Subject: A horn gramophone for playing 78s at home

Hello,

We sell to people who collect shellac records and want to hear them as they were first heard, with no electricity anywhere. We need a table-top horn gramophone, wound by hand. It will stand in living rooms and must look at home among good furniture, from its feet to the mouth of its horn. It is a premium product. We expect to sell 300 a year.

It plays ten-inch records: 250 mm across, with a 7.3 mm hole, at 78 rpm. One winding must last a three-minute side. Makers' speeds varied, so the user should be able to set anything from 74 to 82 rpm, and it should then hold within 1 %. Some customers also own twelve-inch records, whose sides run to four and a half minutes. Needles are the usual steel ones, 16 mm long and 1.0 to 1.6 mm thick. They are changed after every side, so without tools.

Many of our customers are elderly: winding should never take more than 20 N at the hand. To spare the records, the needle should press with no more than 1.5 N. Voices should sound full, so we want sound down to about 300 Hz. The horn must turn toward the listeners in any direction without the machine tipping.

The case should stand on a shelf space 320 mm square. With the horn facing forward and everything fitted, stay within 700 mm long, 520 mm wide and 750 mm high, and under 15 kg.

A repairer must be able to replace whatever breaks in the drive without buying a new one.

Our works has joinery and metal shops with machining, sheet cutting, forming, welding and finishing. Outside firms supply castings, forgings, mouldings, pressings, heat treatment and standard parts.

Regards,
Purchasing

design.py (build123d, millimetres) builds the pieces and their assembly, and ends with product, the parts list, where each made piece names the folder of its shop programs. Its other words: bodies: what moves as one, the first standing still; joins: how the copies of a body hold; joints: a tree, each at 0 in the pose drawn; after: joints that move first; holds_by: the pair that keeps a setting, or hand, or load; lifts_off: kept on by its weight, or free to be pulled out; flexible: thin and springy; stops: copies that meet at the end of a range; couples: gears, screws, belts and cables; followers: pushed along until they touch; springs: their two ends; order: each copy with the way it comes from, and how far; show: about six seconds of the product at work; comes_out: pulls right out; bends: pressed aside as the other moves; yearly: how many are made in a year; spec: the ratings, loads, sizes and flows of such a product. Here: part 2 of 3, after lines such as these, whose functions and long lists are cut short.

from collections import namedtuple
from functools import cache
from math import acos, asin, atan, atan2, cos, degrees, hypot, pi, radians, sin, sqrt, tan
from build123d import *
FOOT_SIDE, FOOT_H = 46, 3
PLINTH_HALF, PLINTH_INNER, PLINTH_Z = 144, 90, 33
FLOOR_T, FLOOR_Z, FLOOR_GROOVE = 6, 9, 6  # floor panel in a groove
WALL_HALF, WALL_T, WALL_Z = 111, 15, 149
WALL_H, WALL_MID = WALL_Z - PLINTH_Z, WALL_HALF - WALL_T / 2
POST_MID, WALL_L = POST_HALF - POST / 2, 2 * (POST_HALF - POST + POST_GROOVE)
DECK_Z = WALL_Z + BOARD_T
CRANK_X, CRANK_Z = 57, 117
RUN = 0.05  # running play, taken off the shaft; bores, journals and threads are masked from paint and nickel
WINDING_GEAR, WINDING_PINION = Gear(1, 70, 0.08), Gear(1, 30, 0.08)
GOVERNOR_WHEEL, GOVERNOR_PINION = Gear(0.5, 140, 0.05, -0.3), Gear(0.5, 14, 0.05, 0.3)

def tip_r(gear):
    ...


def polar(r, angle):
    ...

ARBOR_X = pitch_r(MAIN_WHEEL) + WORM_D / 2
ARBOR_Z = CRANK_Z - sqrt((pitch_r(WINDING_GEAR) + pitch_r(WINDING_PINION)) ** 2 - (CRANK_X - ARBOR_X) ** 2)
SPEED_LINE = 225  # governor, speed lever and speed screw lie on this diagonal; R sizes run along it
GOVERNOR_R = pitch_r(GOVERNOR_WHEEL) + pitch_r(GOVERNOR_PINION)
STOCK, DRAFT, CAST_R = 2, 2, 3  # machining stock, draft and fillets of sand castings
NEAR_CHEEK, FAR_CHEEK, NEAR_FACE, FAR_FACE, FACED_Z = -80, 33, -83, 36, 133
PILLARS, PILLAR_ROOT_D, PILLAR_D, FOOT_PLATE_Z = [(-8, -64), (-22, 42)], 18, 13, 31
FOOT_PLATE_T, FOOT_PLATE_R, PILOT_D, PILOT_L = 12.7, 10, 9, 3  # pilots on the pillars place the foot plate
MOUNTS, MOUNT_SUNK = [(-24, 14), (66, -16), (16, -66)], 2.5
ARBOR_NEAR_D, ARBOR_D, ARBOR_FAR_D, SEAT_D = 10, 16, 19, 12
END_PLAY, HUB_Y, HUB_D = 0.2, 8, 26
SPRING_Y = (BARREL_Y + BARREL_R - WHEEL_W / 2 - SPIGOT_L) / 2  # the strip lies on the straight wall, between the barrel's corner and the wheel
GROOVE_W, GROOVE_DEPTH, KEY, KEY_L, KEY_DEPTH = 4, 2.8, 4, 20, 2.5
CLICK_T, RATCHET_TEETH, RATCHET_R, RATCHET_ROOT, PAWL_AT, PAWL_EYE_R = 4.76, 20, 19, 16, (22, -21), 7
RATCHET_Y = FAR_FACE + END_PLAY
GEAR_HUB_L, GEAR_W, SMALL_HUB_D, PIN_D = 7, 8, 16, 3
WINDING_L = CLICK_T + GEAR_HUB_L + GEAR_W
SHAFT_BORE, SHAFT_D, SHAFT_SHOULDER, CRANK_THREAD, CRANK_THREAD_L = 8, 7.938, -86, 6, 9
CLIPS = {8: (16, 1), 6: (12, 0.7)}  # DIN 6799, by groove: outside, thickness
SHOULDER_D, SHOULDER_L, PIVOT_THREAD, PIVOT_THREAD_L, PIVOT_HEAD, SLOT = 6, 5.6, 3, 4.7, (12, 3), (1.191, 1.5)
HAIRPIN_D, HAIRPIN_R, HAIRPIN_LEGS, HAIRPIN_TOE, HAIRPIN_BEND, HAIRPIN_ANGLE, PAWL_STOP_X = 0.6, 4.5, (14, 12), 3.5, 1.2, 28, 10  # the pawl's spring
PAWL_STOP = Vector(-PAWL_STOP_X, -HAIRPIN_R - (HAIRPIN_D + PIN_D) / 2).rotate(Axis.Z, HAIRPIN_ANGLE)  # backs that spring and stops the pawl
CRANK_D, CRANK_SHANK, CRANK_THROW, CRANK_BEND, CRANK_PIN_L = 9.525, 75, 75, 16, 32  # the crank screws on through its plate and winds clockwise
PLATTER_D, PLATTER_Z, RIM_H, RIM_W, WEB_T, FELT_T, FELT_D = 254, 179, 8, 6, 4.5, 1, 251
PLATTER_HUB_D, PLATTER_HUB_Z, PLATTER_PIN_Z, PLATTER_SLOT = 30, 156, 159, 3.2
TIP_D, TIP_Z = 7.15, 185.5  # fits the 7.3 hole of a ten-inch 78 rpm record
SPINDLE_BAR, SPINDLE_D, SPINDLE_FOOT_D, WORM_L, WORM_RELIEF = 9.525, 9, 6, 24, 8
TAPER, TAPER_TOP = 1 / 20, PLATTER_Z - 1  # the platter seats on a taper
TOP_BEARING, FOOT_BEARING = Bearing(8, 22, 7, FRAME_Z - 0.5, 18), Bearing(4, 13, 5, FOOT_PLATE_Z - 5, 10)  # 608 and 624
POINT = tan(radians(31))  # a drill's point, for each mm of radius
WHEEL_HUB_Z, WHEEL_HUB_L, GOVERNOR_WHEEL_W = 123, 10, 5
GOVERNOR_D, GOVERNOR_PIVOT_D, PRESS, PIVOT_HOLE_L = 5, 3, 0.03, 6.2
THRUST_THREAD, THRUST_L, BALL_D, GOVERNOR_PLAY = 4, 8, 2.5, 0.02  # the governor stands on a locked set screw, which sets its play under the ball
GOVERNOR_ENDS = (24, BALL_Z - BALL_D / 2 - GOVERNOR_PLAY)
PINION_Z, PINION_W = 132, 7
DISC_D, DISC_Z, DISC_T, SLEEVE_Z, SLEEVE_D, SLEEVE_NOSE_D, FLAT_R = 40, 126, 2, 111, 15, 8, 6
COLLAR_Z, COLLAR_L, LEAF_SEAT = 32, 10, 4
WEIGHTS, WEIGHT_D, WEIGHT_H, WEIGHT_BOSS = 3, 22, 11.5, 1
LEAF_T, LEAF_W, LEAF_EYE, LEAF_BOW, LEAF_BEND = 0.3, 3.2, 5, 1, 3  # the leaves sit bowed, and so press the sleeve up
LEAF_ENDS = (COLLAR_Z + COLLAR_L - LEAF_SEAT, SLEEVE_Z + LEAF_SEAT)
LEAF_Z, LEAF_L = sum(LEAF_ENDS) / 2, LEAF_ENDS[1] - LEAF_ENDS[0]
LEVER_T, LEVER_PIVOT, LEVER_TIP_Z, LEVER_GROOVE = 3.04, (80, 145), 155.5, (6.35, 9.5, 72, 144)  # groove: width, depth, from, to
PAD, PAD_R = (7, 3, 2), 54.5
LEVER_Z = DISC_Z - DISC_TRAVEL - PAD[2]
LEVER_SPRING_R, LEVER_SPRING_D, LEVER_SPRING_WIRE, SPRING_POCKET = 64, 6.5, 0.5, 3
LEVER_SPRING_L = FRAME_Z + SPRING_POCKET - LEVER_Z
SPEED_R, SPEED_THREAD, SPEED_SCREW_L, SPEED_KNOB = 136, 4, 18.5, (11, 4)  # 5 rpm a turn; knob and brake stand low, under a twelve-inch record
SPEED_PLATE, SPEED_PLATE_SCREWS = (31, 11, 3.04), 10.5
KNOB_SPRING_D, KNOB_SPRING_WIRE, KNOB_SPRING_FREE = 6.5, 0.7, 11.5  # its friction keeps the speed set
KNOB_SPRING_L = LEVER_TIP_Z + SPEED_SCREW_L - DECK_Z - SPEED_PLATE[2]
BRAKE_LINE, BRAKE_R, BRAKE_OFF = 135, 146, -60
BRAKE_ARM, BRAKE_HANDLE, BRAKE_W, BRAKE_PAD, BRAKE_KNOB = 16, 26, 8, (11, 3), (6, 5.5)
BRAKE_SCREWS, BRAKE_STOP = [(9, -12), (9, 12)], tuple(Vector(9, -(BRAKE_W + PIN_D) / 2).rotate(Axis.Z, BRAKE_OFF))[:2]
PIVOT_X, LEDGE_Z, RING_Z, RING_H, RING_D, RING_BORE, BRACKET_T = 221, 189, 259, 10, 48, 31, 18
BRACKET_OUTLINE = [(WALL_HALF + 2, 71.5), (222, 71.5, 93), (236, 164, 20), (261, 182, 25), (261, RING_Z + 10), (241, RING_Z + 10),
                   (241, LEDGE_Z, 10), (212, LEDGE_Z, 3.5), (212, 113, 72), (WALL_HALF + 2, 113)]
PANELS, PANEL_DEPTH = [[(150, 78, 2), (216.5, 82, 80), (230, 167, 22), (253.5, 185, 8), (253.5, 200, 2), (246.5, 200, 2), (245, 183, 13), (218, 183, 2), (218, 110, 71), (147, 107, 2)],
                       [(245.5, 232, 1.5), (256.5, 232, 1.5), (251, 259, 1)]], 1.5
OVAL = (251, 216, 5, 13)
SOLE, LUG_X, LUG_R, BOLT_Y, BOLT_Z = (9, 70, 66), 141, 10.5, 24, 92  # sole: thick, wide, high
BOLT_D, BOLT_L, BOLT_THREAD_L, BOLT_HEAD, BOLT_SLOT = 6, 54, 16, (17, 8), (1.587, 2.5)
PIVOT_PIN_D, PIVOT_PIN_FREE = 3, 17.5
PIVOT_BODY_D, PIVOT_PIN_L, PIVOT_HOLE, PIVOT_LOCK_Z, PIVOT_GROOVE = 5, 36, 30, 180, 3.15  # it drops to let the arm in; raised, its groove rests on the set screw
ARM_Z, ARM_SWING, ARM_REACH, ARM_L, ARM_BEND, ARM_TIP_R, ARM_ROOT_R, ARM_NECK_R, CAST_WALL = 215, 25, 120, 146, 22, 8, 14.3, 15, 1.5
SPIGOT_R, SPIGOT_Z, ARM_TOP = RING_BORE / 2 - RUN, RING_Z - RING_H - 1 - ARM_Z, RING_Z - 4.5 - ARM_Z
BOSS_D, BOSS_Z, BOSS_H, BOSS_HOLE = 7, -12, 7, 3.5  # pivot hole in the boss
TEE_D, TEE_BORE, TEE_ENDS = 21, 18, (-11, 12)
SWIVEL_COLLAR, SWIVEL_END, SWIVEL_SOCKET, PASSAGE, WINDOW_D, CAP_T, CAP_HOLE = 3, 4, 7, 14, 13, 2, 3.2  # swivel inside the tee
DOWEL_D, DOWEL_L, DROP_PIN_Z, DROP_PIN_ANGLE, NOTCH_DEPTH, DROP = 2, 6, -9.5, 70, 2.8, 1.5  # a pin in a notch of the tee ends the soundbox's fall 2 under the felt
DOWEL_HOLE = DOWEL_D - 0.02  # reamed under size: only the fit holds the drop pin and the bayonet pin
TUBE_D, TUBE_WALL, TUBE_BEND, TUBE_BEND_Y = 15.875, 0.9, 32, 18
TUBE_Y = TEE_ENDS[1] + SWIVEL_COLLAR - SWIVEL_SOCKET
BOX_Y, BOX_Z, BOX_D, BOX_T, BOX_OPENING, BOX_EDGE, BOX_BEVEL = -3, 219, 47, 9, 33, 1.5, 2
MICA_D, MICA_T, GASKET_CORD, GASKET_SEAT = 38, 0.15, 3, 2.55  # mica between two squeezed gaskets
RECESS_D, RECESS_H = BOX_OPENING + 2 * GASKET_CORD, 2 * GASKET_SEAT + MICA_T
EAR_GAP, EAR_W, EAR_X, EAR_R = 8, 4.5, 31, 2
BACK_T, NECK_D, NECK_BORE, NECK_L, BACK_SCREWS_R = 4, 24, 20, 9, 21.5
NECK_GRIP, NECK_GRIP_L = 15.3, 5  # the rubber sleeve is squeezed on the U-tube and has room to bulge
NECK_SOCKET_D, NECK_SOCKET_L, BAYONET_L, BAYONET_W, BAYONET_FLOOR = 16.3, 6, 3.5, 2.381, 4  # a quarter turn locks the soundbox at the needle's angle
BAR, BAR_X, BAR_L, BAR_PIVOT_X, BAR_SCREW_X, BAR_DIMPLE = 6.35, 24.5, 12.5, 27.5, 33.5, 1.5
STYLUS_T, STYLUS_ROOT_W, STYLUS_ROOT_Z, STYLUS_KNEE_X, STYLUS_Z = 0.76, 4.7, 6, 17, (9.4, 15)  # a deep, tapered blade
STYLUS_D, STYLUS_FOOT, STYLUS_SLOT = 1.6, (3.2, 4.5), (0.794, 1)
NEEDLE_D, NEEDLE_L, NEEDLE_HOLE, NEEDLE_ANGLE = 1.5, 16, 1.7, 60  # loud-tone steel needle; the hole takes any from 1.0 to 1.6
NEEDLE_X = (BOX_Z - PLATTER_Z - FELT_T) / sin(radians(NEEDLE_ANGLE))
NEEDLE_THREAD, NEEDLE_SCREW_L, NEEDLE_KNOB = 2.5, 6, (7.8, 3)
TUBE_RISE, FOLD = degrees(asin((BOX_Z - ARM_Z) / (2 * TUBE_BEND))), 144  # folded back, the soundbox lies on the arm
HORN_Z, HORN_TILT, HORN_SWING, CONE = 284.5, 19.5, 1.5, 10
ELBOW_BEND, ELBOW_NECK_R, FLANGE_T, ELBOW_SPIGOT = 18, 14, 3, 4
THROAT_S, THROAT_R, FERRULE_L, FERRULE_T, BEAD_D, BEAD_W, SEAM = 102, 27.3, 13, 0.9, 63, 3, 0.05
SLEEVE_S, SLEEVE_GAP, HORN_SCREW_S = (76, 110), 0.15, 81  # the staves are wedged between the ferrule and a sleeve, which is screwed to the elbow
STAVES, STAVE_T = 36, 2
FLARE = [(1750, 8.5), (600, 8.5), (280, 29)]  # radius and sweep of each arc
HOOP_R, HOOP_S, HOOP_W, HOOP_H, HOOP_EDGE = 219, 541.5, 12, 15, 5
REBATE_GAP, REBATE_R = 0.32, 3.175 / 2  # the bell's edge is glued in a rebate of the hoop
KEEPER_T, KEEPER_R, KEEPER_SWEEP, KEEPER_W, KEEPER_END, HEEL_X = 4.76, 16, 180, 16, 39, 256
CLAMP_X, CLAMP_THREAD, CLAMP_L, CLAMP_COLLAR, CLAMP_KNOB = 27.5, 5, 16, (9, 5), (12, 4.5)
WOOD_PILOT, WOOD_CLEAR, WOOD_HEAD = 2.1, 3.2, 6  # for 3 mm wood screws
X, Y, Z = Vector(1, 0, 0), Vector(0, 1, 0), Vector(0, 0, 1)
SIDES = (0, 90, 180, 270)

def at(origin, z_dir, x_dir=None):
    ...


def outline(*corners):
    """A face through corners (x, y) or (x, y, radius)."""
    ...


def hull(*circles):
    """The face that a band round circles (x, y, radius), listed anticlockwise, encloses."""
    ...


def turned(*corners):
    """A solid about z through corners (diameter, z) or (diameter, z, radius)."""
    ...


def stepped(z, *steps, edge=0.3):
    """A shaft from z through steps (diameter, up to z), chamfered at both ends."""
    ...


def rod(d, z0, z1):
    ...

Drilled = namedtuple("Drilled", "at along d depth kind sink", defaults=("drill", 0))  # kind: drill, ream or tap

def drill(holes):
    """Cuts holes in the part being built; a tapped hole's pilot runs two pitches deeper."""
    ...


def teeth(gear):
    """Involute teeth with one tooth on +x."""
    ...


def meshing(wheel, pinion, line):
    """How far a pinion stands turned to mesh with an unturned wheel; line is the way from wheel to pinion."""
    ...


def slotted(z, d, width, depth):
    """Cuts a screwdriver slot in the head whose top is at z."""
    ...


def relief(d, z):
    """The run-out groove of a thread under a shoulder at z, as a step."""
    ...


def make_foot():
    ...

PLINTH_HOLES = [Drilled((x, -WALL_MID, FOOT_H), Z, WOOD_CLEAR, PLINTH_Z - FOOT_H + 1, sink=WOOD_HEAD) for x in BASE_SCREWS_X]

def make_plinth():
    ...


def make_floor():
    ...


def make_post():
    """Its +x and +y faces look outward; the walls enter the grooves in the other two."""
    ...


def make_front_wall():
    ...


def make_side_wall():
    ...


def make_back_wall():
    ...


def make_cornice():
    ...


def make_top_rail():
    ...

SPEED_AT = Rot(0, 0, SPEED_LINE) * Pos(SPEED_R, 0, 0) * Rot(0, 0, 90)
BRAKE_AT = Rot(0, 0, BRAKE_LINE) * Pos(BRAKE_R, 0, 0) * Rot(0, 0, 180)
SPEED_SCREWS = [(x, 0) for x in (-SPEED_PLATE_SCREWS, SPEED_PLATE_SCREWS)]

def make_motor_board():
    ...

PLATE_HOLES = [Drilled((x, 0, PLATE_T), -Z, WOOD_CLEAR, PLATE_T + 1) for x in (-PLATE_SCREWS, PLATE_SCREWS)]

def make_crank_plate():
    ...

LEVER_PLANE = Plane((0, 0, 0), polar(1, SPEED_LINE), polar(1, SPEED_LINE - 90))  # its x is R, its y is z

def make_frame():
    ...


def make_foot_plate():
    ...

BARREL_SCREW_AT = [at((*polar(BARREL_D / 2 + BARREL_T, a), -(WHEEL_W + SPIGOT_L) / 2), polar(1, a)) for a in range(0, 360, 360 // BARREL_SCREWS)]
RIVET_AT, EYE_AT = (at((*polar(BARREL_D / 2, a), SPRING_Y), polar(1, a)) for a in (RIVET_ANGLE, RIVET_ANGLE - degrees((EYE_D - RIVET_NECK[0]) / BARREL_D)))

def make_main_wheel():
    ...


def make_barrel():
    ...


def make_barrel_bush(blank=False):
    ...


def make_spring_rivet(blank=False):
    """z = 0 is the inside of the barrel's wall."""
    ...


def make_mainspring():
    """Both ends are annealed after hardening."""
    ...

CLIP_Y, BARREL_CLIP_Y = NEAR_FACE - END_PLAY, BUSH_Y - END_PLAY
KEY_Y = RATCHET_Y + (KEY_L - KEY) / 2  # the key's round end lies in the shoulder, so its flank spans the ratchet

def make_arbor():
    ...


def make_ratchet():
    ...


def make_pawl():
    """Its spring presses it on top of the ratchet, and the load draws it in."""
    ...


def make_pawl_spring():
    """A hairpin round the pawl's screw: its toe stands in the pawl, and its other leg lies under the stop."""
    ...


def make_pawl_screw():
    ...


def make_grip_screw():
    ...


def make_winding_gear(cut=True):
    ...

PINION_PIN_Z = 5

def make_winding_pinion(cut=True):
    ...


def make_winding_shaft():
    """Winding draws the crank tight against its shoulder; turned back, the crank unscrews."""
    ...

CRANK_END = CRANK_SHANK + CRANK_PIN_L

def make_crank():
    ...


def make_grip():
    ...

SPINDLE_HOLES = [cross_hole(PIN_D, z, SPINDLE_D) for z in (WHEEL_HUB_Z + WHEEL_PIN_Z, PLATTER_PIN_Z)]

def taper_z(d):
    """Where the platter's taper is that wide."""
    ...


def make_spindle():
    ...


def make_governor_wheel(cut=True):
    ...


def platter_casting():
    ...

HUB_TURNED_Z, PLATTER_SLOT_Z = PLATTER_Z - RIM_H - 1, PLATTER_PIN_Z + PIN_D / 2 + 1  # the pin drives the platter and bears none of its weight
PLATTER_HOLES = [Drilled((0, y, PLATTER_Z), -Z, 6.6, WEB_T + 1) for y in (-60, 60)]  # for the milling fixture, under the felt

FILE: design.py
def make_platter():
    low, mouth, bore = PLATTER_Z - RIM_H, TIP_D + (TAPER_TOP - PLATTER_HUB_Z) * TAPER, TIP_D + 2 * RUN
    with BuildPart() as part:
        add(platter_casting())
        add(turned((0, PLATTER_HUB_Z), (PLATTER_HUB_D, PLATTER_HUB_Z), (PLATTER_HUB_D, HUB_TURNED_Z), (2 * PLATTER_HUB_D, HUB_TURNED_Z), (2 * PLATTER_HUB_D, low),
                   (PLATTER_D, low), (PLATTER_D, PLATTER_Z, 1), (0, PLATTER_Z)), mode=Mode.INTERSECT)
        add(turned((0, PLATTER_HUB_Z), (mouth, PLATTER_HUB_Z), (bore, taper_z(bore)), (bore, PLATTER_Z), (0, PLATTER_Z)), mode=Mode.SUBTRACT)
        with Locations((0, 0, PLATTER_HUB_Z)):
            Box(PLATTER_HUB_D + 1, PLATTER_SLOT, 2 * (PLATTER_SLOT_Z - PLATTER_HUB_Z), mode=Mode.SUBTRACT)
        drill(PLATTER_HOLES)
    return part.part


def washer(bore, d, thick):
    with BuildPart() as part:
        with BuildSketch():
            Circle(d / 2)
            Circle(bore / 2, mode=Mode.SUBTRACT)
        extrude(amount=thick)
    return part.part


def make_felt():
    return washer(SPINDLE_D, FELT_D, FELT_T)


def make_governor_shaft(stock=0):
    """Stock is left on the pivots and the pinion's seat."""
    pivot, seat, seat_top = GOVERNOR_PIVOT_D - RUN + 2 * stock, GOVERNOR_PIVOT_D + PRESS + 2 * stock, PINION_Z + PINION_W
    with BuildPart() as part:
        add(stepped(GOVERNOR_ENDS[0], (pivot, COLLAR_Z), (GOVERNOR_D - RUN, PINION_Z), (seat, seat_top), (pivot, GOVERNOR_ENDS[1]), edge=0.8 + stock))
        add(turned((0, seat_top), (seat, seat_top), (pivot, seat_top + 0.8), (0, seat_top + 0.8)))  # lead-in for the pinion
    return part.part


def make_governor_pinion(cut=True):
    with BuildPart() as part:
        with BuildSketch():
            add(teeth(GOVERNOR_PINION)) if cut else Circle(tip_r(GOVERNOR_PINION))
            Circle(GOVERNOR_PIVOT_D / 2, mode=Mode.SUBTRACT)
        extrude(amount=PINION_W)
    return part.part


LEAF_ANGLES = range(0, 360, 360 // WEIGHTS)
FLAT_TOP, COLLAR_TOP, COLLAR_FLAT_Z = SLEEVE_Z + 2 * LEAF_SEAT, COLLAR_Z + COLLAR_L, LEAF_ENDS[0] - LEAF_EYE / 2
COLLAR_LEAF_HOLES, SLEEVE_HOLES = ([Drilled((*polar(FLAT_R, a), z), polar(-1, a), 2, 4.5, "tap") for a in LEAF_ANGLES] for z in LEAF_ENDS)
COLLAR_HOLES = COLLAR_LEAF_HOLES + [Drilled((-SLEEVE_D / 2, 0, COLLAR_Z + 3.5), X, 3, 6.5, "tap")]


def leaf_flats(z0, z1):
    with Locations((0, 0, (z0 + z1) / 2)), PolarLocations(FLAT_R + 2, WEIGHTS):
        Box(4, SLEEVE_D, z1 - z0, mode=Mode.SUBTRACT)


def make_governor_collar():
    with BuildPart() as part:
        add(rod(SLEEVE_D, COLLAR_Z, COLLAR_TOP))
        add(rod(GOVERNOR_D, COLLAR_Z, COLLAR_TOP), mode=Mode.SUBTRACT)
        leaf_flats(COLLAR_FLAT_Z, COLLAR_TOP)
        drill(COLLAR_HOLES)
    return part.part


def make_governor_sleeve():
    with BuildPart() as part:
        add(stepped(SLEEVE_Z, (SLEEVE_D, DISC_Z), (DISC_D, DISC_Z + DISC_T), (SLEEVE_NOSE_D, PINION_Z)))
        add(rod(GOVERNOR_D, SLEEVE_Z, PINION_Z), mode=Mode.SUBTRACT)
        leaf_flats(SLEEVE_Z, FLAT_TOP)
        drill(SLEEVE_HOLES)
    return part.part


def leaf_blank(thick=LEAF_T):
    with BuildPart() as part:
        with BuildSketch() as sketch:
            Rectangle(LEAF_L, LEAF_W)
            with GridLocations(LEAF_L / 2, 1, 3, 1):
                Circle(LEAF_EYE / 2)
                Circle(1.1, mode=Mode.SUBTRACT)
            fillet(sketch.vertices().group_by(Axis.Y)[0] + sketch.vertices().group_by(Axis.Y)[-1], 2)
        extrude(amount=thick)
    return part.part


LEAF_KNEES = (LEAF_EYE, LEAF_L / 2 - LEAF_EYE)


def make_governor_leaf():
    side = [(LEAF_KNEES[0], LEAF_BOW), (LEAF_KNEES[1], 0), (LEAF_L / 2 + LEAF_EYE, 0)]
    side = [(-x, z) for x, z in side[::-1]] + side
    with BuildPart() as part:
        with BuildSketch(Plane.XZ):
            Polygon(*side, *[(x, z + LEAF_T) for x, z in side[::-1]], align=None)
        extrude(amount=LEAF_EYE, both=True)
        add(leaf_blank(LEAF_BOW + LEAF_T), mode=Mode.INTERSECT)
    return part.part


WEIGHT_HOLES = [Drilled((0, 0, 0), Z, 2, 5.5, "tap")]


def make_governor_weight():
    with BuildPart() as part:
        add(turned((0, 0), (LEAF_EYE, 0), (LEAF_EYE, WEIGHT_BOSS), (WEIGHT_D, WEIGHT_BOSS), (WEIGHT_D, WEIGHT_BOSS + WEIGHT_H, 3), (0, WEIGHT_BOSS + WEIGHT_H)))
        drill(WEIGHT_HOLES)
    return part.part


LEVER_HOLES = [Drilled((*LEVER_PIVOT, LEVER_T), -Z, PIN_D + 0.2, LEVER_T + 1)]


def make_speed_lever():
    """Flat in R and z: the screw presses its long arm down, which lifts the pad under the disc."""
    (r, z), tip, peg, toe = LEVER_PIVOT, SPEED_R + 4, LEVER_SPRING_R, PAD_R - PAD[0] / 2
    with BuildPart() as part:
        with BuildSketch():
            add(outline((toe, LEVER_Z), (toe, LEVER_Z - 6, 2), (r - 1, LEVER_Z - 6, 6), (r + 6, z, 8), (tip - 18, LEVER_TIP_Z - 4, 20), (tip, LEVER_TIP_Z - 4, 1), (tip, LEVER_TIP_Z, 1),
                        (r - 4, LEVER_TIP_Z, 6), (r - 9, LEVER_Z, 2), (peg + 2, LEVER_Z), (peg + 2, LEVER_Z + 5, 1), (peg - 2, LEVER_Z + 5, 1), (peg - 2, LEVER_Z)))
        extrude(amount=LEVER_T)
        drill(LEVER_HOLES)
    return part.part


def make_governor_pad():
    with BuildPart() as part:
        Box(*PAD, align=(Align.CENTER, Align.CENTER, Align.MIN))
    return part.part


def make_lever_spring():
    return washer(LEVER_SPRING_D - 2 * LEVER_SPRING_WIRE, LEVER_SPRING_D, LEVER_SPRING_L)


# ---------------------------------------------------------------- speed screw and brake
def thumb_screw(thread, length, knob, collar=()):
    """The thread runs down from z = 0; the knob is knurled."""
    rise = collar[1] if collar else 0
    return stepped(-length, *relief(thread, 0), *([collar] if collar else []), (knob[0], rise + knob[1]), edge=0.5)


def make_speed_screw():
    return thumb_screw(SPEED_THREAD, SPEED_SCREW_L, SPEED_KNOB)


def make_knob_spring():
    return washer(KNOB_SPRING_D - 2 * KNOB_SPRING_WIRE, KNOB_SPRING_D, KNOB_SPRING_L)


SPEED_PLATE_HOLES = [Drilled((0, 0, SPEED_PLATE[2]), -Z, SPEED_THREAD, SPEED_PLATE[2] + 2, "tap"), *[Drilled((*xy, SPEED_PLATE[2]), -Z, WOOD_CLEAR, SPEED_PLATE[2] + 1) for xy in SPEED_SCREWS]]


def make_speed_plate():
    with BuildPart() as part:
        with BuildSketch():
            SlotOverall(*SPEED_PLATE[:2])
        extrude(amount=SPEED_PLATE[2])
        drill(SPEED_PLATE_HOLES)
    return part.part


BRAKE_BASE_HOLES = [Drilled((0, 0, CLICK_T), -Z, PIVOT_THREAD, CLICK_T + 2, "tap"), Drilled((*BRAKE_STOP, CLICK_T), -Z, PIN_D, CLICK_T + 1),
                    *[Drilled((*xy, CLICK_T), -Z, WOOD_CLEAR, CLICK_T + 1, sink=WOOD_HEAD) for xy in BRAKE_SCREWS]]
BRAKE_LEVER_HOLES = [Drilled((x, 0, CLICK_T), -Z, d, CLICK_T + 1.5, kind) for x, d, kind in ((0, SHOULDER_D, "ream"), (BRAKE_ARM, 3, "tap"), (-BRAKE_HANDLE, PIN_D, "ream"))]


def make_brake_base():
    with BuildPart() as part:
        extrude(hull((0, 0, 8), (*BRAKE_STOP, 5), *[(*xy, 6) for xy in BRAKE_SCREWS]), CLICK_T)
        drill(BRAKE_BASE_HOLES)
    return part.part

def make_brake_lever():
    """The rim drags the pad toward dead centre, so it grips harder."""
    with BuildPart() as part:
        with BuildSketch():
            with Locations(((BRAKE_ARM - BRAKE_HANDLE) / 2, 0)):
                SlotCenterToCenter(BRAKE_ARM + BRAKE_HANDLE, BRAKE_W)
            Circle(PIVOT_HEAD[0] / 2 + 0.5)
        extrude(amount=CLICK_T)
        drill(BRAKE_LEVER_HOLES)
    return part.part


def make_brake_pad():
    return washer(3, *BRAKE_PAD)


def make_brake_knob():
    (d, h), pin = BRAKE_KNOB, PIN_D + PRESS
    return turned((0, -4.5), (pin - 0.4, -4.5), (pin, -4), (pin, 0), (d, 0), (d, h, 2), (0, h))


# ---------------------------------------------------------------- bracket
BRACKET_HOLES = [*[Drilled((WALL_HALF, y, BOLT_Z), X, 6.6, LUG_X - WALL_HALF + 1) for y in (-BOLT_Y, BOLT_Y)],
                 Drilled((PIVOT_X, 0, LEDGE_Z), -Z, PIVOT_BODY_D, PIVOT_HOLE, "ream"),
                 Drilled((PIVOT_X, BRACKET_T / 2, PIVOT_LOCK_Z), -Y, 3, BRACKET_T / 2 + 0.5, "tap"),
                 Drilled((PIVOT_X + CLAMP_X, 0, RING_Z), -Z, CLAMP_THREAD, 12, "tap")]
LUG_FACE_Y, HEEL_Z, BRACKET_STOCK = BRACKET_T / 2 + 4, RING_Z + FLANGE_T, STOCK + 1


@cache
def bracket_casting():
    """Parted at y = 0."""
    sole_t, sole_w, sole_h = SOLE
    with BuildPart() as arm:
        with BuildSketch(Plane.XZ):
            add(outline(*BRACKET_OUTLINE))
        extrude(amount=BRACKET_T / 2, taper=DRAFT)
        fillet(arm.edges().group_by(Axis.Y)[0], CAST_R)
        with BuildSketch(Plane.XZ.offset(BRACKET_T / 2)):
            for panel in PANELS:
                add(outline(*panel))
            with Locations(OVAL[:2]):
                Ellipse(*OVAL[2:])
        extrude(amount=-PANEL_DEPTH, mode=Mode.SUBTRACT)
        with BuildPart():
            with Locations((PIVOT_X, 0, RING_Z)):
                Cylinder(RING_D / 2, 2 * RING_H)
            split(bisect_by=Plane((0, 0, RING_Z - RING_H), z_dir=(0, *polar(1, 90 - DRAFT))))
        split(bisect_by=Plane((0, 0, HEEL_Z + STOCK), z_dir=(0, *polar(1, DRAFT - 90))))
        split(bisect_by=Plane.XZ)
        mirror(about=Plane.XZ)
    with BuildPart() as foot:
        with BuildSketch(Plane.YZ.offset(WALL_HALF + 2)), Locations((0, BOLT_Z)):
            add(hull((-BOLT_Y, 0, LUG_R), (0, 0, LUG_R + 1)))
        extrude(amount=LUG_X + BRACKET_STOCK - WALL_HALF - 2)
        split(bisect_by=Plane((LUG_X + BRACKET_STOCK, 0, 0), z_dir=polar(-1, -DRAFT)))
        with BuildSketch(Plane.XZ), Locations((WALL_HALF + (sole_t - BRACKET_STOCK) / 2, BOLT_Z)):
            RectangleRounded(sole_t + BRACKET_STOCK, sole_h, CAST_R)
        extrude(amount=sole_w / 2, taper=DRAFT)
        split(bisect_by=Plane.XZ)
        mirror(about=Plane.XZ)
    with BuildPart() as part:
        add(foot.part)
        add(arm.part)
        fillet(part.edges(Select.NEW), 2)
    return part.part


def make_bracket():
    with BuildPart() as part:
        add(bracket_casting())
        split(bisect_by=Plane.XY.offset(HEEL_Z), keep=Keep.BOTTOM)
        with Locations((HEEL_X, 0, RING_Z)):
            Box(2 * RING_D, RING_D, RING_H, align=(Align.MAX, Align.CENTER, Align.MIN), mode=Mode.SUBTRACT)
        split(bisect_by=Plane.YZ.offset(WALL_HALF))
        with Locations(*[(LUG_X + BRACKET_STOCK, side * (LUG_FACE_Y + BOLT_Y / 2), BOLT_Z) for side in (-1, 1)]):
            Box(2 * BRACKET_STOCK, BOLT_Y, 3 * LUG_R, mode=Mode.SUBTRACT)
        with Locations((PIVOT_X, 0, RING_Z)):
            Hole(RING_BORE / 2, RING_H)
        drill(BRACKET_HOLES)
    return part.part


def make_bracket_bolt():
    d, h = BOLT_HEAD
    with BuildPart() as part:
        add(turned((0, -BOLT_L), (BOLT_D - 1.4, -BOLT_L), (BOLT_D, 0.7 - BOLT_L), (BOLT_D, 0), (d, 0), (d, h, 3), (0, h)))
        slotted(h, d, *BOLT_SLOT)
    return part.part


POINT_Z = ARM_Z + BOSS_Z + BOSS_HOLE + POINT * (PIVOT_PIN_D / 2 - 0.2)
PIVOT_GROOVE_Z = PIVOT_LOCK_Z + 3 / 2 - POINT_Z


def make_pivot_pin(stock=0):
    """Its point is at z = 0."""
    d, body = (size - RUN + 2 * stock for size in (PIVOT_PIN_D, PIVOT_BODY_D))
    with BuildPart() as part:
        add(stepped(-PIVOT_PIN_L, (body, PIVOT_GROOVE_Z - PIVOT_GROOVE), (PIVOT_PIN_D, PIVOT_GROOVE_Z), (body, -PIVOT_PIN_FREE), edge=0.5))
        add(turned((0, -PIVOT_PIN_FREE), (d, -PIVOT_PIN_FREE), (d, 0.2 - d / 2), (0.4, 0), (0, 0)))
    return part.part


# ---------------------------------------------------------------- tonearm
def tapered_bend(radius, z, angle, r0, r1):
    """A bend that leaves the z axis at height z toward -x, upward or (angle negative) downward, while its section goes from r0 to r1."""
    with BuildPart() as part:
        for k in range(7):
            out = Vector(cos(radians(angle * k / 6)), 0, sin(radians(angle * k / 6)))
            with BuildSketch(Plane(Vector(-radius, 0, z) + out * radius, out, out.cross(Y))):
                Circle(r0 + (r1 - r0) * (k / 6) ** 2)
        loft()
    return part.part


TEE_AT = at((-ARM_L, 0, 0), Y, X)
ARM_HOLES = [Drilled((0, 0, BOSS_Z), Z, PIVOT_PIN_D, BOSS_HOLE, "ream")]


@cache
def arm_duct(wall=0, past=0):
    """The arm's outside, or with a wall its bore; the pivot is the z axis."""
    with BuildPart() as part:
        add(rod(2 * (ARM_NECK_R - wall), ARM_BEND, ARM_TOP + past))
        add(tapered_bend(ARM_BEND, ARM_BEND, -90, ARM_NECK_R - wall, ARM_ROOT_R - wall))
        add(Solid.make_cone(ARM_ROOT_R - wall, ARM_TIP_R - wall, ARM_L - ARM_BEND, Plane((-ARM_BEND, 0, 0), -Z, -X)))
        with Locations((0, 0, BOSS_Z + BOSS_H / 2)):
            Cylinder(BOSS_D / 2, BOSS_H, mode=Mode.SUBTRACT if wall else Mode.ADD)
    return part.part


def arm_solid(stock=0):
    with BuildPart() as part:
        add([arm_duct(), rod(2 * (SPIGOT_R + stock), SPIGOT_Z, ARM_TOP + stock)])
        add(TEE_AT * rod(TEE_D, TEE_ENDS[0] - stock, TEE_ENDS[1] + stock))
        fillet(part.edges(Select.NEW), 1.5)
    return part.part


def notch_outline():
    """What the drop pin sweeps, from the soundbox's lowest place to beyond its fold."""
    with BuildSketch() as sketch:
        add(outline((0, 0), *[polar(TEE_D, DROP_PIN_ANGLE + a) for a in (-DROP, FOLD / 2, FOLD + 5)]))
        offset(amount=DOWEL_D / 2)
    return sketch.sketch


def make_tonearm():
    with BuildPart() as part:
        add(arm_solid())
        add(arm_duct(CAST_WALL, 1), mode=Mode.SUBTRACT)
        add(TEE_AT * rod(TEE_BORE, *TEE_ENDS), mode=Mode.SUBTRACT)
        add(TEE_AT * Pos(0, 0, TEE_ENDS[0]) * Solid.extrude(notch_outline().face(), NOTCH_DEPTH * Z), mode=Mode.SUBTRACT)
        drill(ARM_HOLES)
    return part.part


SWIVEL_Z, SWIVEL_TOP, TUBE_SOCKET_D = TEE_ENDS[0] - 0.3, TEE_ENDS[1] + SWIVEL_COLLAR, 16
SWIVEL_HOLES = [Drilled((0, 0, SWIVEL_Z), Z, 3, SWIVEL_END + 1.5, "tap"), Drilled((TEE_BORE / 2, 0, 0), -X, WINDOW_D, 7),
                Drilled((*polar(TEE_BORE / 2, DROP_PIN_ANGLE), DROP_PIN_Z), polar(-1, DROP_PIN_ANGLE), DOWEL_HOLE, DOWEL_L - 1, "ream")]


def make_swivel():
    """Turns in the arm's tee; its window opens into the arm."""
    with BuildPart() as part:
        add(stepped(SWIVEL_Z, (TEE_BORE - RUN, TEE_ENDS[1]), (TEE_D, SWIVEL_TOP)))
        add([rod(PASSAGE, SWIVEL_Z + SWIVEL_END, TUBE_Y), rod(TUBE_SOCKET_D, TUBE_Y, SWIVEL_TOP)], mode=Mode.SUBTRACT)
        drill(SWIVEL_HOLES)
    return part.part


def make_swivel_cap():
    return turned((CAP_HOLE, 0), (TEE_D, 0), (TEE_D, CAP_T, 1), (CAP_HOLE, CAP_T))


TUBE_END_Y, BAYONET_PLAY = BOX_Y + BACK_T, (BAYONET_W - DOWEL_D) / 2
BAYONET_CUTS = [(Plane((-2 * TUBE_BEND, TUBE_END_Y, 0), Y, way), path) for way, path in (  # the L-slot's middle line, seen from two sides
    (-X, [(-BAYONET_W, -BAYONET_PLAY), (BAYONET_L, -BAYONET_PLAY), (BAYONET_L, -TUBE_D / 2)]), (Z, [(BAYONET_L, BAYONET_PLAY), (BAYONET_L, TUBE_D / 2)]))]


def make_u_tube():
    with BuildPart() as part:
        with BuildLine():
            Line((0, TUBE_Y), (0, TUBE_BEND_Y))
            CenterArc((-TUBE_BEND, TUBE_BEND_Y), TUBE_BEND, 0, 180)
            Line((-2 * TUBE_BEND, TUBE_BEND_Y), (-2 * TUBE_BEND, TUBE_END_Y))
        with BuildSketch(Plane.XZ.offset(-TUBE_Y)):
            Circle(TUBE_D / 2)
            Circle(TUBE_D / 2 - TUBE_WALL, mode=Mode.SUBTRACT)
        sweep()
        for plane, path in BAYONET_CUTS:
            with BuildSketch(plane.offset(BAYONET_FLOOR)):
                for a, b in zip(path, path[1:]):
                    SlotCenterPoint((Vector(a) + Vector(b)) / 2, b, BAYONET_W)
            extrude(amount=TUBE_D, mode=Mode.SUBTRACT)
    return part.part


# ---------------------------------------------------------------- soundbox: z runs out of its face, x toward the needle
BACK_SCREWS = [polar(BACK_SCREWS_R, a) for a in range(45, 360, 90)]
EAR_Y, BAR_Z = EAR_GAP / 2 + EAR_W, BOX_T / 2
SHELL_HOLES = [*[Drilled((*xy, 0), Z, 2, 5, "tap") for xy in BACK_SCREWS], *[Drilled((BAR_PIVOT_X, side * EAR_Y, BAR_Z), -Y * side, 2.5, EAR_W + 1.5, "tap") for side in (-1, 1)]]
BAYONET_ANGLE, NECK_Z = -90 - NEEDLE_ANGLE - TUBE_RISE, -BACK_T - NECK_SOCKET_L - NECK_L  # locked, the pin stands on top of the U-tube
BACK_HOLES = [*[Drilled((*xy, 0), -Z, 2.2, BACK_T + 1) for xy in BACK_SCREWS],
              Drilled((*polar(NECK_D / 2, BAYONET_ANGLE), -BACK_T - BAYONET_L), polar(-1, BAYONET_ANGLE), DOWEL_HOLE, DOWEL_L, "ream")]
BAR_HOLES = [Drilled((BAR_X + BAR_L, 0, BAR_Z), -X, NEEDLE_HOLE, BAR_X + BAR_L - NEEDLE_X + NEEDLE_L),
             Drilled((BAR_SCREW_X, 0, BAR_Z + BAR / 2), -Z, NEEDLE_THREAD, BAR + 1, "tap"),
             *[Drilled((BAR_PIVOT_X, side * BAR / 2, BAR_Z), -Y * side, BAR_DIMPLE, 0.8) for side in (-1, 1)]]


def shell_outline():
    with BuildSketch() as sketch:
        Circle(BOX_D / 2)
        with Locations(*[(EAR_X / 2, side * (EAR_GAP + EAR_W) / 2) for side in (-1, 1)]):
            Rectangle(EAR_X, EAR_W)
        fillet(sketch.vertices().filter_by(lambda v: abs(v.Y) > 1), EAR_R)
    return sketch.sketch


def make_soundbox_shell():
    with BuildPart() as part:
        extrude(shell_outline(), BOX_T)
        fillet(part.edges().group_by(Axis.Z)[-1], BOX_EDGE)
        add(turned((0, 0), (RECESS_D, 0), (RECESS_D, RECESS_H), (BOX_OPENING, RECESS_H), (BOX_OPENING, BOX_T - BOX_BEVEL), (BOX_OPENING + 2 * BOX_BEVEL, BOX_T), (0, BOX_T)), mode=Mode.SUBTRACT)
        drill(SHELL_HOLES)
    return part.part


def make_soundbox_back():
    with BuildPart() as part:
        add(turned((PASSAGE, 0), (BOX_D, 0), (BOX_D, -BACK_T), (NECK_D, -BACK_T, 1), (NECK_D, NECK_Z, 1), (NECK_BORE, NECK_Z), (NECK_BORE, NECK_Z + NECK_L),
                   (NECK_SOCKET_D, NECK_Z + NECK_L), (NECK_SOCKET_D, -BACK_T), (PASSAGE, -BACK_T)))
        drill(BACK_HOLES)
    return part.part


def make_neck_sleeve():
    """Drawn free; it hugs the U-tube behind the slot, and lets it turn by hand."""
    return washer(NECK_GRIP, NECK_BORE, NECK_GRIP_L)


def make_needle_bar():
    with BuildPart() as part:
        with Locations((BAR_X + BAR_L / 2, 0, BAR_Z)):
            Box(BAR_L, BAR, BAR)
        with BuildSketch(Plane.XY.offset(STYLUS_ROOT_Z)), Locations((BAR_X, 0)):
            SlotCenterToCenter(2 * STYLUS_ROOT_W, STYLUS_SLOT[0])
        extrude(amount=BAR, mode=Mode.SUBTRACT)
        drill(BAR_HOLES)
    return part.part


MICA_Z = GASKET_SEAT + MICA_T


def make_stylus_arm():
    """Flat in the soundbox's x and z; it reaches from the needle bar's slot over the shell's rim to the foot's slot."""
    (low, high), root, half, tip = STYLUS_Z, BAR_X + STYLUS_ROOT_W, STYLUS_FOOT[0] / 2, MICA_Z + STYLUS_FOOT[1] - STYLUS_SLOT[1]
    with BuildPart() as part:
        with BuildSketch():
            add(outline((BAR_X, STYLUS_ROOT_Z), (root, STYLUS_ROOT_Z), (root, high, 3), (STYLUS_KNEE_X, high, 15), (-half, tip + half), (-half, tip), (half, tip),
                        (STYLUS_KNEE_X, low, 6), (BAR_X, low, 0.6)))
        extrude(amount=STYLUS_T)
    return part.part


STYLUS_FOOT_HOLES = [Drilled((0, 0, 0), Z, STYLUS_D, STYLUS_FOOT[1] + 1, "tap")]


def make_stylus_foot():
    """A screw clamps the mica to its face at z = 0."""
    d, h = STYLUS_FOOT
    with BuildPart() as part:
        add(rod(d, 0, h))
        slotted(h, d, *STYLUS_SLOT)
        drill(STYLUS_FOOT_HOLES)
    return part.part


def make_needle_screw():
    return thumb_screw(NEEDLE_THREAD, NEEDLE_SCREW_L, NEEDLE_KNOB)


# ---------------------------------------------------------------- elbow and horn
HORN_AXIS = at((0, 0, HORN_Z - RING_Z), (-cos(radians(HORN_TILT)), 0, sin(radians(HORN_TILT))), (sin(radians(HORN_TILT)), 0, cos(radians(HORN_TILT))))
BEND_LEG = ELBOW_BEND * tan(radians(45 - HORN_TILT / 2))
STAVE_S, ELBOW_OVER = THROAT_S - FERRULE_L, FERRULE_T + 2 * SEAM + CAST_WALL


def throat_d(s, over=0):
    """Across the horn's conical throat at s, and that much further out."""
    return 2 * (THROAT_R + (s - THROAT_S) * tan(radians(CONE)) + over)


@cache
def elbow_duct(wall=0, past=0):
    """The elbow's outside, or with a wall its bore; z = 0 is the top of the bracket."""
    over, bend_z = ELBOW_OVER - wall, HORN_Z - RING_Z - BEND_LEG
    with BuildPart() as part:
        add(rod(2 * (ELBOW_NECK_R - wall), -ELBOW_SPIGOT - past, bend_z))
        add(tapered_bend(ELBOW_BEND, bend_z, 90 - HORN_TILT, ELBOW_NECK_R - wall, throat_d(BEND_LEG, over) / 2))
        add(HORN_AXIS * turned((0, BEND_LEG), *[(throat_d(s, over), s) for s in (BEND_LEG, THROAT_S + past)], (0, THROAT_S + past)))
    return part.part


def elbow_flange(stock=0):
    spigot, neck = 2 * (SPIGOT_R + stock), 2 * ELBOW_NECK_R
    return turned((0, -ELBOW_SPIGOT), (spigot, -ELBOW_SPIGOT), (spigot, -stock), (RING_D, -stock), (RING_D, FLANGE_T, 1), (neck, FLANGE_T, 1.5), (neck, 2 * FLANGE_T), (0, 2 * FLANGE_T))


HORN_SCREW_AT = at((-throat_d(HORN_SCREW_S, ELBOW_OVER) / 2, 0, HORN_SCREW_S), (-cos(radians(CONE)), 0, -sin(radians(CONE))))
ELBOW_HOLES, HORN_SLEEVE_HOLES = ([Drilled(p.position, -Plane(p).z_dir, *hole)] for p, hole in (
    (HORN_AXIS * HORN_SCREW_AT, (3.2, CAST_WALL + 1)), (HORN_SCREW_AT * Pos(0, 0, -CAST_WALL), (3, 4.5, "tap"))))


def make_elbow():
    with BuildPart() as part:
        add([elbow_duct(), elbow_flange()])
        add(elbow_duct(CAST_WALL, 1), mode=Mode.SUBTRACT)
        drill(ELBOW_HOLES)
    return part.part


def make_ferrule():
    end, over = THROAT_S + BEAD_W, SEAM + FERRULE_T
    return turned((throat_d(STAVE_S, SEAM), STAVE_S), (throat_d(STAVE_S, over), STAVE_S), (throat_d(THROAT_S, over), THROAT_S),
                  (BEAD_D, THROAT_S, 1), (BEAD_D, end, 1), (throat_d(end, SEAM), end))


SLEEVE_UNDER = -STAVE_T / cos(radians(CONE)) - SLEEVE_GAP
SLEEVE_CONE = [(throat_d(s, SLEEVE_UNDER), s) for s in (STAVE_S, SLEEVE_S[1])]


def make_horn_sleeve():
    """The staves lie on its cone and butt against its tail, which passes the ferrule and seats in the elbow."""
    start, over, tail = SLEEVE_S[0], SEAM + FERRULE_T, throat_d(STAVE_S)
    bore = [(d - 2 * FERRULE_T, s) for d, s in SLEEVE_CONE[::-1]]
    with BuildPart() as part:
        add(turned((throat_d(start), start), (throat_d(start, over), start), (tail, STAVE_S - over / tan(radians(CONE))), (tail, STAVE_S),
                   *SLEEVE_CONE, *bore, (bore[-1][0], start + 2)))
        drill(HORN_SLEEVE_HOLES)
    return part.part


def flare(inward=0):
    """The horn's outer line in radius and s, or a line that much further in."""
    with BuildLine() as line:
        last = PolarLine(Vector(throat_d(STAVE_S) / 2, STAVE_S) + polar(inward, 180 - CONE), (FERRULE_L + BEAD_W) / cos(radians(CONE)), 90 - CONE)
        for radius, sweep_ in FLARE:
            last = JernArc(last @ 1, last % 1, radius + inward, -sweep_)
    return line.wire()


def make_horn_stave():
    outer, inner = flare(), flare(STAVE_T)
    with BuildPart() as part:
        with BuildSketch(Plane.XZ.rotated((0, 0, -180 / STAVES))):
            with BuildLine():
                add([outer, inner])
                for end in (0, 1):
                    Line(outer @ end, inner @ end)
            make_face()
        revolve(axis=Axis.Z, revolution_arc=360 / STAVES)
    return part.part


def rebate_line():
    """The seat in the hoop, from inside the ring to the corner, in radius and z."""
    edge, along = flare(-REBATE_GAP) @ 1 - Y * HOOP_S, flare() % 1
    return edge - along * HOOP_W, edge + along * REBATE_R / 2


def make_rim_hoop():
    """Its ends are scarfed and glued."""
    inside, corner = rebate_line()
    with BuildPart() as part:
        with BuildSketch(Plane.XZ):
            with Locations((HOOP_R, 0)):
                RectangleRounded(HOOP_W, HOOP_H, HOOP_EDGE)
            add(outline((inside.X, inside.Y), (corner.X, corner.Y, REBATE_R), (corner.X, HOOP_H), (inside.X, HOOP_H)), mode=Mode.SUBTRACT)
        revolve(axis=Axis.Z)
    return part.part

def make_keeper():
    """Its tail lies on the bracket's heel and its fork presses half way round the elbow's flange, which turns under it."""
    with BuildPart() as part:
        with BuildSketch() as sketch:
            with BuildLine():
                arc = CenterArc((0, 0), (KEEPER_R + RING_D / 2) / 2, -KEEPER_SWEEP / 2, KEEPER_SWEEP)
            SlotArc(arc, RING_D / 2 - KEEPER_R)
            add(outline((KEEPER_R + 2, -KEEPER_W / 2), (KEEPER_END, -KEEPER_W / 2, 2), (KEEPER_END, KEEPER_W / 2, 2), (KEEPER_R + 2, KEEPER_W / 2)))
            fillet([sketch.vertices().sort_by_distance((RING_D / 2, side * KEEPER_W / 2, 0))[0] for side in (-1, 1)], 4)
            with Locations((CLAMP_X, 0)):
                Circle((CLAMP_THREAD + 0.5) / 2, mode=Mode.SUBTRACT)
        extrude(amount=KEEPER_T)
    return part.part


def make_clamp_screw():
    return thumb_screw(CLAMP_THREAD, CLAMP_L, CLAMP_KNOB, CLAMP_COLLAR)


# ---------------------------------------------------------------- bought parts
def pan_screw(d, length):
    head, h = {1.6: (3.2, 1.3), 2: (4, 1.6), 3: (5.6, 2.4), 5: (9.5, 3.7)}[d]
    with BuildPart() as part:
        add(turned((0, -length), (d, -length), (d, 0), (head, 0), (head, h, h / 2), (0, h)))
        with Locations((0, 0, h)), PolarLocations(0, 2, angular_range=180):
            Box(head / 2, d / 5, h, mode=Mode.SUBTRACT)
    return part.part


def sunk_screw(d, length, head, point=0.5):
    with BuildPart() as part:
        add(turned((0, -length), (d - min(2 * point, d - 0.2), -length), (d, point - length), (d, (d - head) / 2), (head, 0), (0, 0)))
        slotted(0, head, 0.8, 0.8)
    return part.part


def wood_screw(length):
    return sunk_screw(3, length, WOOD_HEAD, 3.6)


def round_head_screw(length):
    with BuildPart() as part:
        add(turned((0, -length), (0.2, -length), (3, 3.6 - length), (3, 0), (WOOD_HEAD, 0), (WOOD_HEAD, 2.1, 2), (0, 2.1)))
        slotted(2.1, WOOD_HEAD, 0.8, 1)
    return part.part


def set_screw(d, length, point):
    with BuildPart() as part:
        add(turned((0, -length), (d - 2 * point, -length), (d, point - length), (d, 0), (0, 0)))
        with BuildSketch():
            RegularPolygon(d / 4, 6, major_radius=False)
        extrude(amount=-d / 2, mode=Mode.SUBTRACT)
    return part.part


def nut(d, flats, h):
    with BuildPart() as part:
        with BuildSketch():
            RegularPolygon(flats / 2, 6, major_radius=False)
            Circle(d / 2, mode=Mode.SUBTRACT)
        extrude(amount=h)
    return part.part


def spring_pin(d, length):
    """Coiled, and drawn as its hole has closed it."""
    with BuildPart() as part:
        add(stepped(0, (d, length), edge=d / 10))
        Hole(d / 4)
    return part.part


def e_clip(groove):
    with BuildPart() as part:
        add(washer(groove, *CLIPS[groove]))
        Box(2 * groove, 0.85 * groove, 3, align=(Align.MIN, Align.CENTER, Align.CENTER), mode=Mode.SUBTRACT)
    return part.part


def make_key():
    with BuildPart() as part:
        with BuildSketch(Plane.YZ):
            SlotOverall(KEY_L, KEY, rotation=90)
        extrude(amount=KEY)
    return part.part


def dowel():
    return stepped(0, (DOWEL_D, DOWEL_L), edge=0.2)


def bearing_ring(bearing, outer):
    race = bearing.bore + 0.32 * (bearing.d - bearing.bore)
    return washer(race + 0.6, bearing.d, bearing.width) if outer else washer(bearing.bore, race, bearing.width)


def make_needle():
    return turned((0, 0), (NEEDLE_D, 0), (NEEDLE_D, NEEDLE_L - 6), (0.1, NEEDLE_L), (0, NEEDLE_L))


# ---------------------------------------------------------------- places
ARBOR = at((ARBOR_X, 0, ARBOR_Z), Y, X)
WINDER = at((CRANK_X, 0, CRANK_Z), Y, X) * Rot(0, 0, meshing(WINDING_GEAR, WINDING_PINION, degrees(atan2(ARBOR_Z - CRANK_Z, CRANK_X - ARBOR_X))))
CRANK = WINDER * at((0, 0, SHAFT_SHOULDER), -Z, -X)
GRIP = CRANK * Pos(0, CRANK_THROW, CRANK_END)
PAWL = ARBOR * Pos(*PAWL_AT, FAR_FACE)
HAIRPIN = PAWL * Pos(0, 0, END_PLAY + CLICK_T + HAIRPIN_D / 2) * Rot(0, 0, HAIRPIN_ANGLE)
GOVERNOR = Pos(*polar(GOVERNOR_R, SPEED_LINE), 0) * Rot(0, 0, meshing(GOVERNOR_WHEEL, GOVERNOR_PINION, SPEED_LINE))
LEAVES = [GOVERNOR * Rot(0, 0, a) * at((FLAT_R, 0, LEAF_Z), X, Z) for a in LEAF_ANGLES]
SPEED, BRAKE = Pos(0, 0, DECK_Z) * SPEED_AT, Pos(0, 0, DECK_Z) * BRAKE_AT
BRAKE_LEVER = BRAKE * Pos(0, 0, CLICK_T) * Rot(0, 0, BRAKE_OFF)
PLATE = at((CRANK_X, -WALL_HALF, CRANK_Z), -Y, X)
ARM = Pos(PIVOT_X, 0, ARM_Z) * Rot(0, 0, ARM_SWING)
TEE, NECK = ARM * TEE_AT, ARM * Pos(-ARM_L, 0, 0) * Rot(0, TUBE_RISE, 0)
BOX = NECK * at((-2 * TUBE_BEND, BOX_Y, 0), -Y, -X) * Rot(0, 0, NEEDLE_ANGLE + TUBE_RISE)
DOWELS = [place * at(h.at, h.along) * Pos(0, 0, z) for place, h, z in ((TEE, SWIVEL_HOLES[-1], (TEE_BORE - TEE_D) / 2 - 0.5), (BOX, BACK_HOLES[-1], 0))]
RING = Pos(PIVOT_X, 0, RING_Z)
ELBOW = RING * Rot(0, 0, HORN_SWING)
HORN = ELBOW * HORN_AXIS
PIVOT_SCREW_L = 8
PIVOT_SCREW_Y = BAR / 2 - BAR_DIMPLE / 2 + 0.25 + PIVOT_SCREW_L  # the cone seats in the bar's dimple

if __name__ == "__main__":
    foot, plinth, post, cornice, top_rail = make_foot(), make_plinth(), make_post(), make_cornice(), make_top_rail()
    bolt, leaf, weight, stave = make_bracket_bolt(), make_governor_leaf(), make_governor_weight(), make_horn_stave()
    pin, plate_screw = spring_pin(PIN_D, 16), round_head_screw(12)
    assembly = Compound(children=[
        Pos(0, 0, FLOOR_Z + FLOOR_T / 2) * make_floor(),  # Floor-1
        *[Rot(0, 0, a) * plinth for a in SIDES],  # Plinth
        *[Rot(0, 0, a) * Pos(PLINTH_HALF - FOOT_SIDE / 2, PLINTH_HALF - FOOT_SIDE / 2, FOOT_H / 2) * foot for a in SIDES],  # Foot
        *[Rot(0, 0, a) * Pos(POST_MID, POST_MID, PLINTH_Z) * post for a in SIDES],  # Post
        Pos(0, -WALL_MID, PLINTH_Z) * make_side_wall(),  # Side wall-1
        Pos(0, WALL_MID, PLINTH_Z) * make_front_wall(),  # Far wall-1
        Pos(-WALL_MID, 0, PLINTH_Z) * Rot(0, 0, 90) * make_front_wall(),  # Front wall-1
        Pos(WALL_MID, 0, PLINTH_Z) * Rot(0, 0, 90) * make_back_wall(),  # Back wall-1
        *[Rot(0, 0, a) * at(h.at, -Z) * wood_screw(50) for a in SIDES for h in PLINTH_HOLES],  # Base screw
        *[Rot(0, 0, a) * cornice for a in SIDES],  # Cornice
        *[Rot(0, 0, a) * top_rail for a in SIDES],  # Top rail
        Pos(0, 0, WALL_Z) * make_motor_board(),  # Motor board-1
        *[Pos(*polar(WALL_MID, a), DECK_Z) * wood_screw(35) for a in SIDES],  # Board screw
        PLATE * make_crank_plate(),  # Crank plate-1
        *[place * Pos(h.at) * plate_screw for place, holes in ((PLATE, PLATE_HOLES), (SPEED, SPEED_PLATE_HOLES[1:])) for h in holes],  # Plate screw
        Pos(0, 0, 0) * make_frame(),  # Frame-1
        Pos(0, 0, FOOT_PLATE_Z) * make_foot_plate(),  # Foot plate-1
        *[Pos(*xy, DECK_Z - MOUNT_SUNK) * sunk_screw(5, 20, 11.2) for xy in MOUNTS],  # Motor screw
        *[at((*xy, FOOT_PLATE_Z - FOOT_PLATE_T), -Z) * sunk_screw(5, 20, 11.2) for xy in PILLARS],  # Pillar screw
        ARBOR * make_main_wheel(),  # Main wheel-1
        ARBOR * make_barrel(),  # Barrel-1
        ARBOR * make_barrel_bush(),  # Barrel bush-1
        ARBOR * Pos(0, 0, SPRING_Y) * make_mainspring(),  # Mainspring-1
        ARBOR * RIVET_AT * make_spring_rivet(),  # Spring rivet-1
        *[place * pan_screw(3, 6) for place in [ARBOR * p for p in BARREL_SCREW_AT] + [BRAKE_LEVER * Pos(BRAKE_ARM, 0, CLICK_T + BRAKE_PAD[1]), TEE * at((0, 0, SWIVEL_Z - CAP_T), -Z)]],  # Small screw
        ARBOR * make_arbor(),  # Arbor-1
        *[ARBOR * Pos(0, 0, y - CLIPS[8][1]) * e_clip(8) for y in (CLIP_Y, BARREL_CLIP_Y)],  # Arbor clip
        ARBOR * Pos(SEAT_D / 2 - KEY_DEPTH, 0, KEY_Y) * make_key(),  # Key-1
        ARBOR * Pos(0, 0, RATCHET_Y) * make_ratchet(),  # Ratchet-1
        ARBOR * Pos(0, 0, RATCHET_Y + CLICK_T) * make_winding_gear(),  # Winding gear-1
        ARBOR * Pos(0, 0, RATCHET_Y + WINDING_L) * washer(5.3, 15, 1.2),  # End washer-1
        ARBOR * Pos(0, 0, RATCHET_Y + WINDING_L + 1.2) * pan_screw(5, 10),  # End screw-1
        PAWL * Pos(0, 0, END_PLAY) * make_pawl(),  # Pawl-1
        PAWL * make_pawl_screw(),  # Pawl screw-1
        HAIRPIN * make_pawl_spring(),  # Pawl spring-1
        PAWL * Pos(PAWL_STOP) * Pos(0, 0, -9) * pin,  # Pawl stop-1
        WINDER * make_winding_shaft(),  # Winding shaft-1
        WINDER * Pos(0, 0, RATCHET_Y) * make_winding_pinion(),  # Winding pinion-1
        WINDER * Pos(0, 0, CLIP_Y - CLIPS[6][1]) * e_clip(6),  # Shaft clip-1
        *[place * Pos(0, 0, -8) * pin for place in (WINDER * at((0, 0, RATCHET_Y + PINION_PIN_Z), X), *[at((0, 0, h.at[2]), X) for h in SPINDLE_HOLES], LEVER_PLANE.location * Pos(*LEVER_PIVOT, 0))],  # Cross pin
        CRANK * make_crank(),  # Crank-1
        GRIP * Pos(0, 0, END_PLAY) * make_grip(),  # Grip-1
        GRIP * make_grip_screw(),  # Grip screw-1
        Pos(0, 0, TOP_BEARING.z) * bearing_ring(TOP_BEARING, outer=False),  # Top inner ring-1
        Pos(0, 0, TOP_BEARING.z) * bearing_ring(TOP_BEARING, outer=True),  # Top outer ring-1
        Pos(0, 0, FOOT_BEARING.z) * bearing_ring(FOOT_BEARING, outer=False),  # Foot inner ring-1
        Pos(0, 0, FOOT_BEARING.z) * bearing_ring(FOOT_BEARING, outer=True),  # Foot outer ring-1
        Pos(0, 0, 0) * make_spindle(),  # Spindle-1
        Pos(0, 0, WHEEL_HUB_Z) * make_governor_wheel(),  # Governor wheel-1
        Pos(0, 0, 0) * make_platter(),  # Platter-1
        Pos(0, 0, PLATTER_Z) * make_felt(),  # Felt-1
        GOVERNOR * at((0, 0, GOVERNOR_ENDS[0] - THRUST_L), -Z) * set_screw(THRUST_THREAD, THRUST_L, 0.5),  # Thrust screw-1
        GOVERNOR * at((0, 0, FOOT_PLATE_Z - FOOT_PLATE_T), -Z) * nut(THRUST_THREAD, 7, 2),  # Thrust nut-1
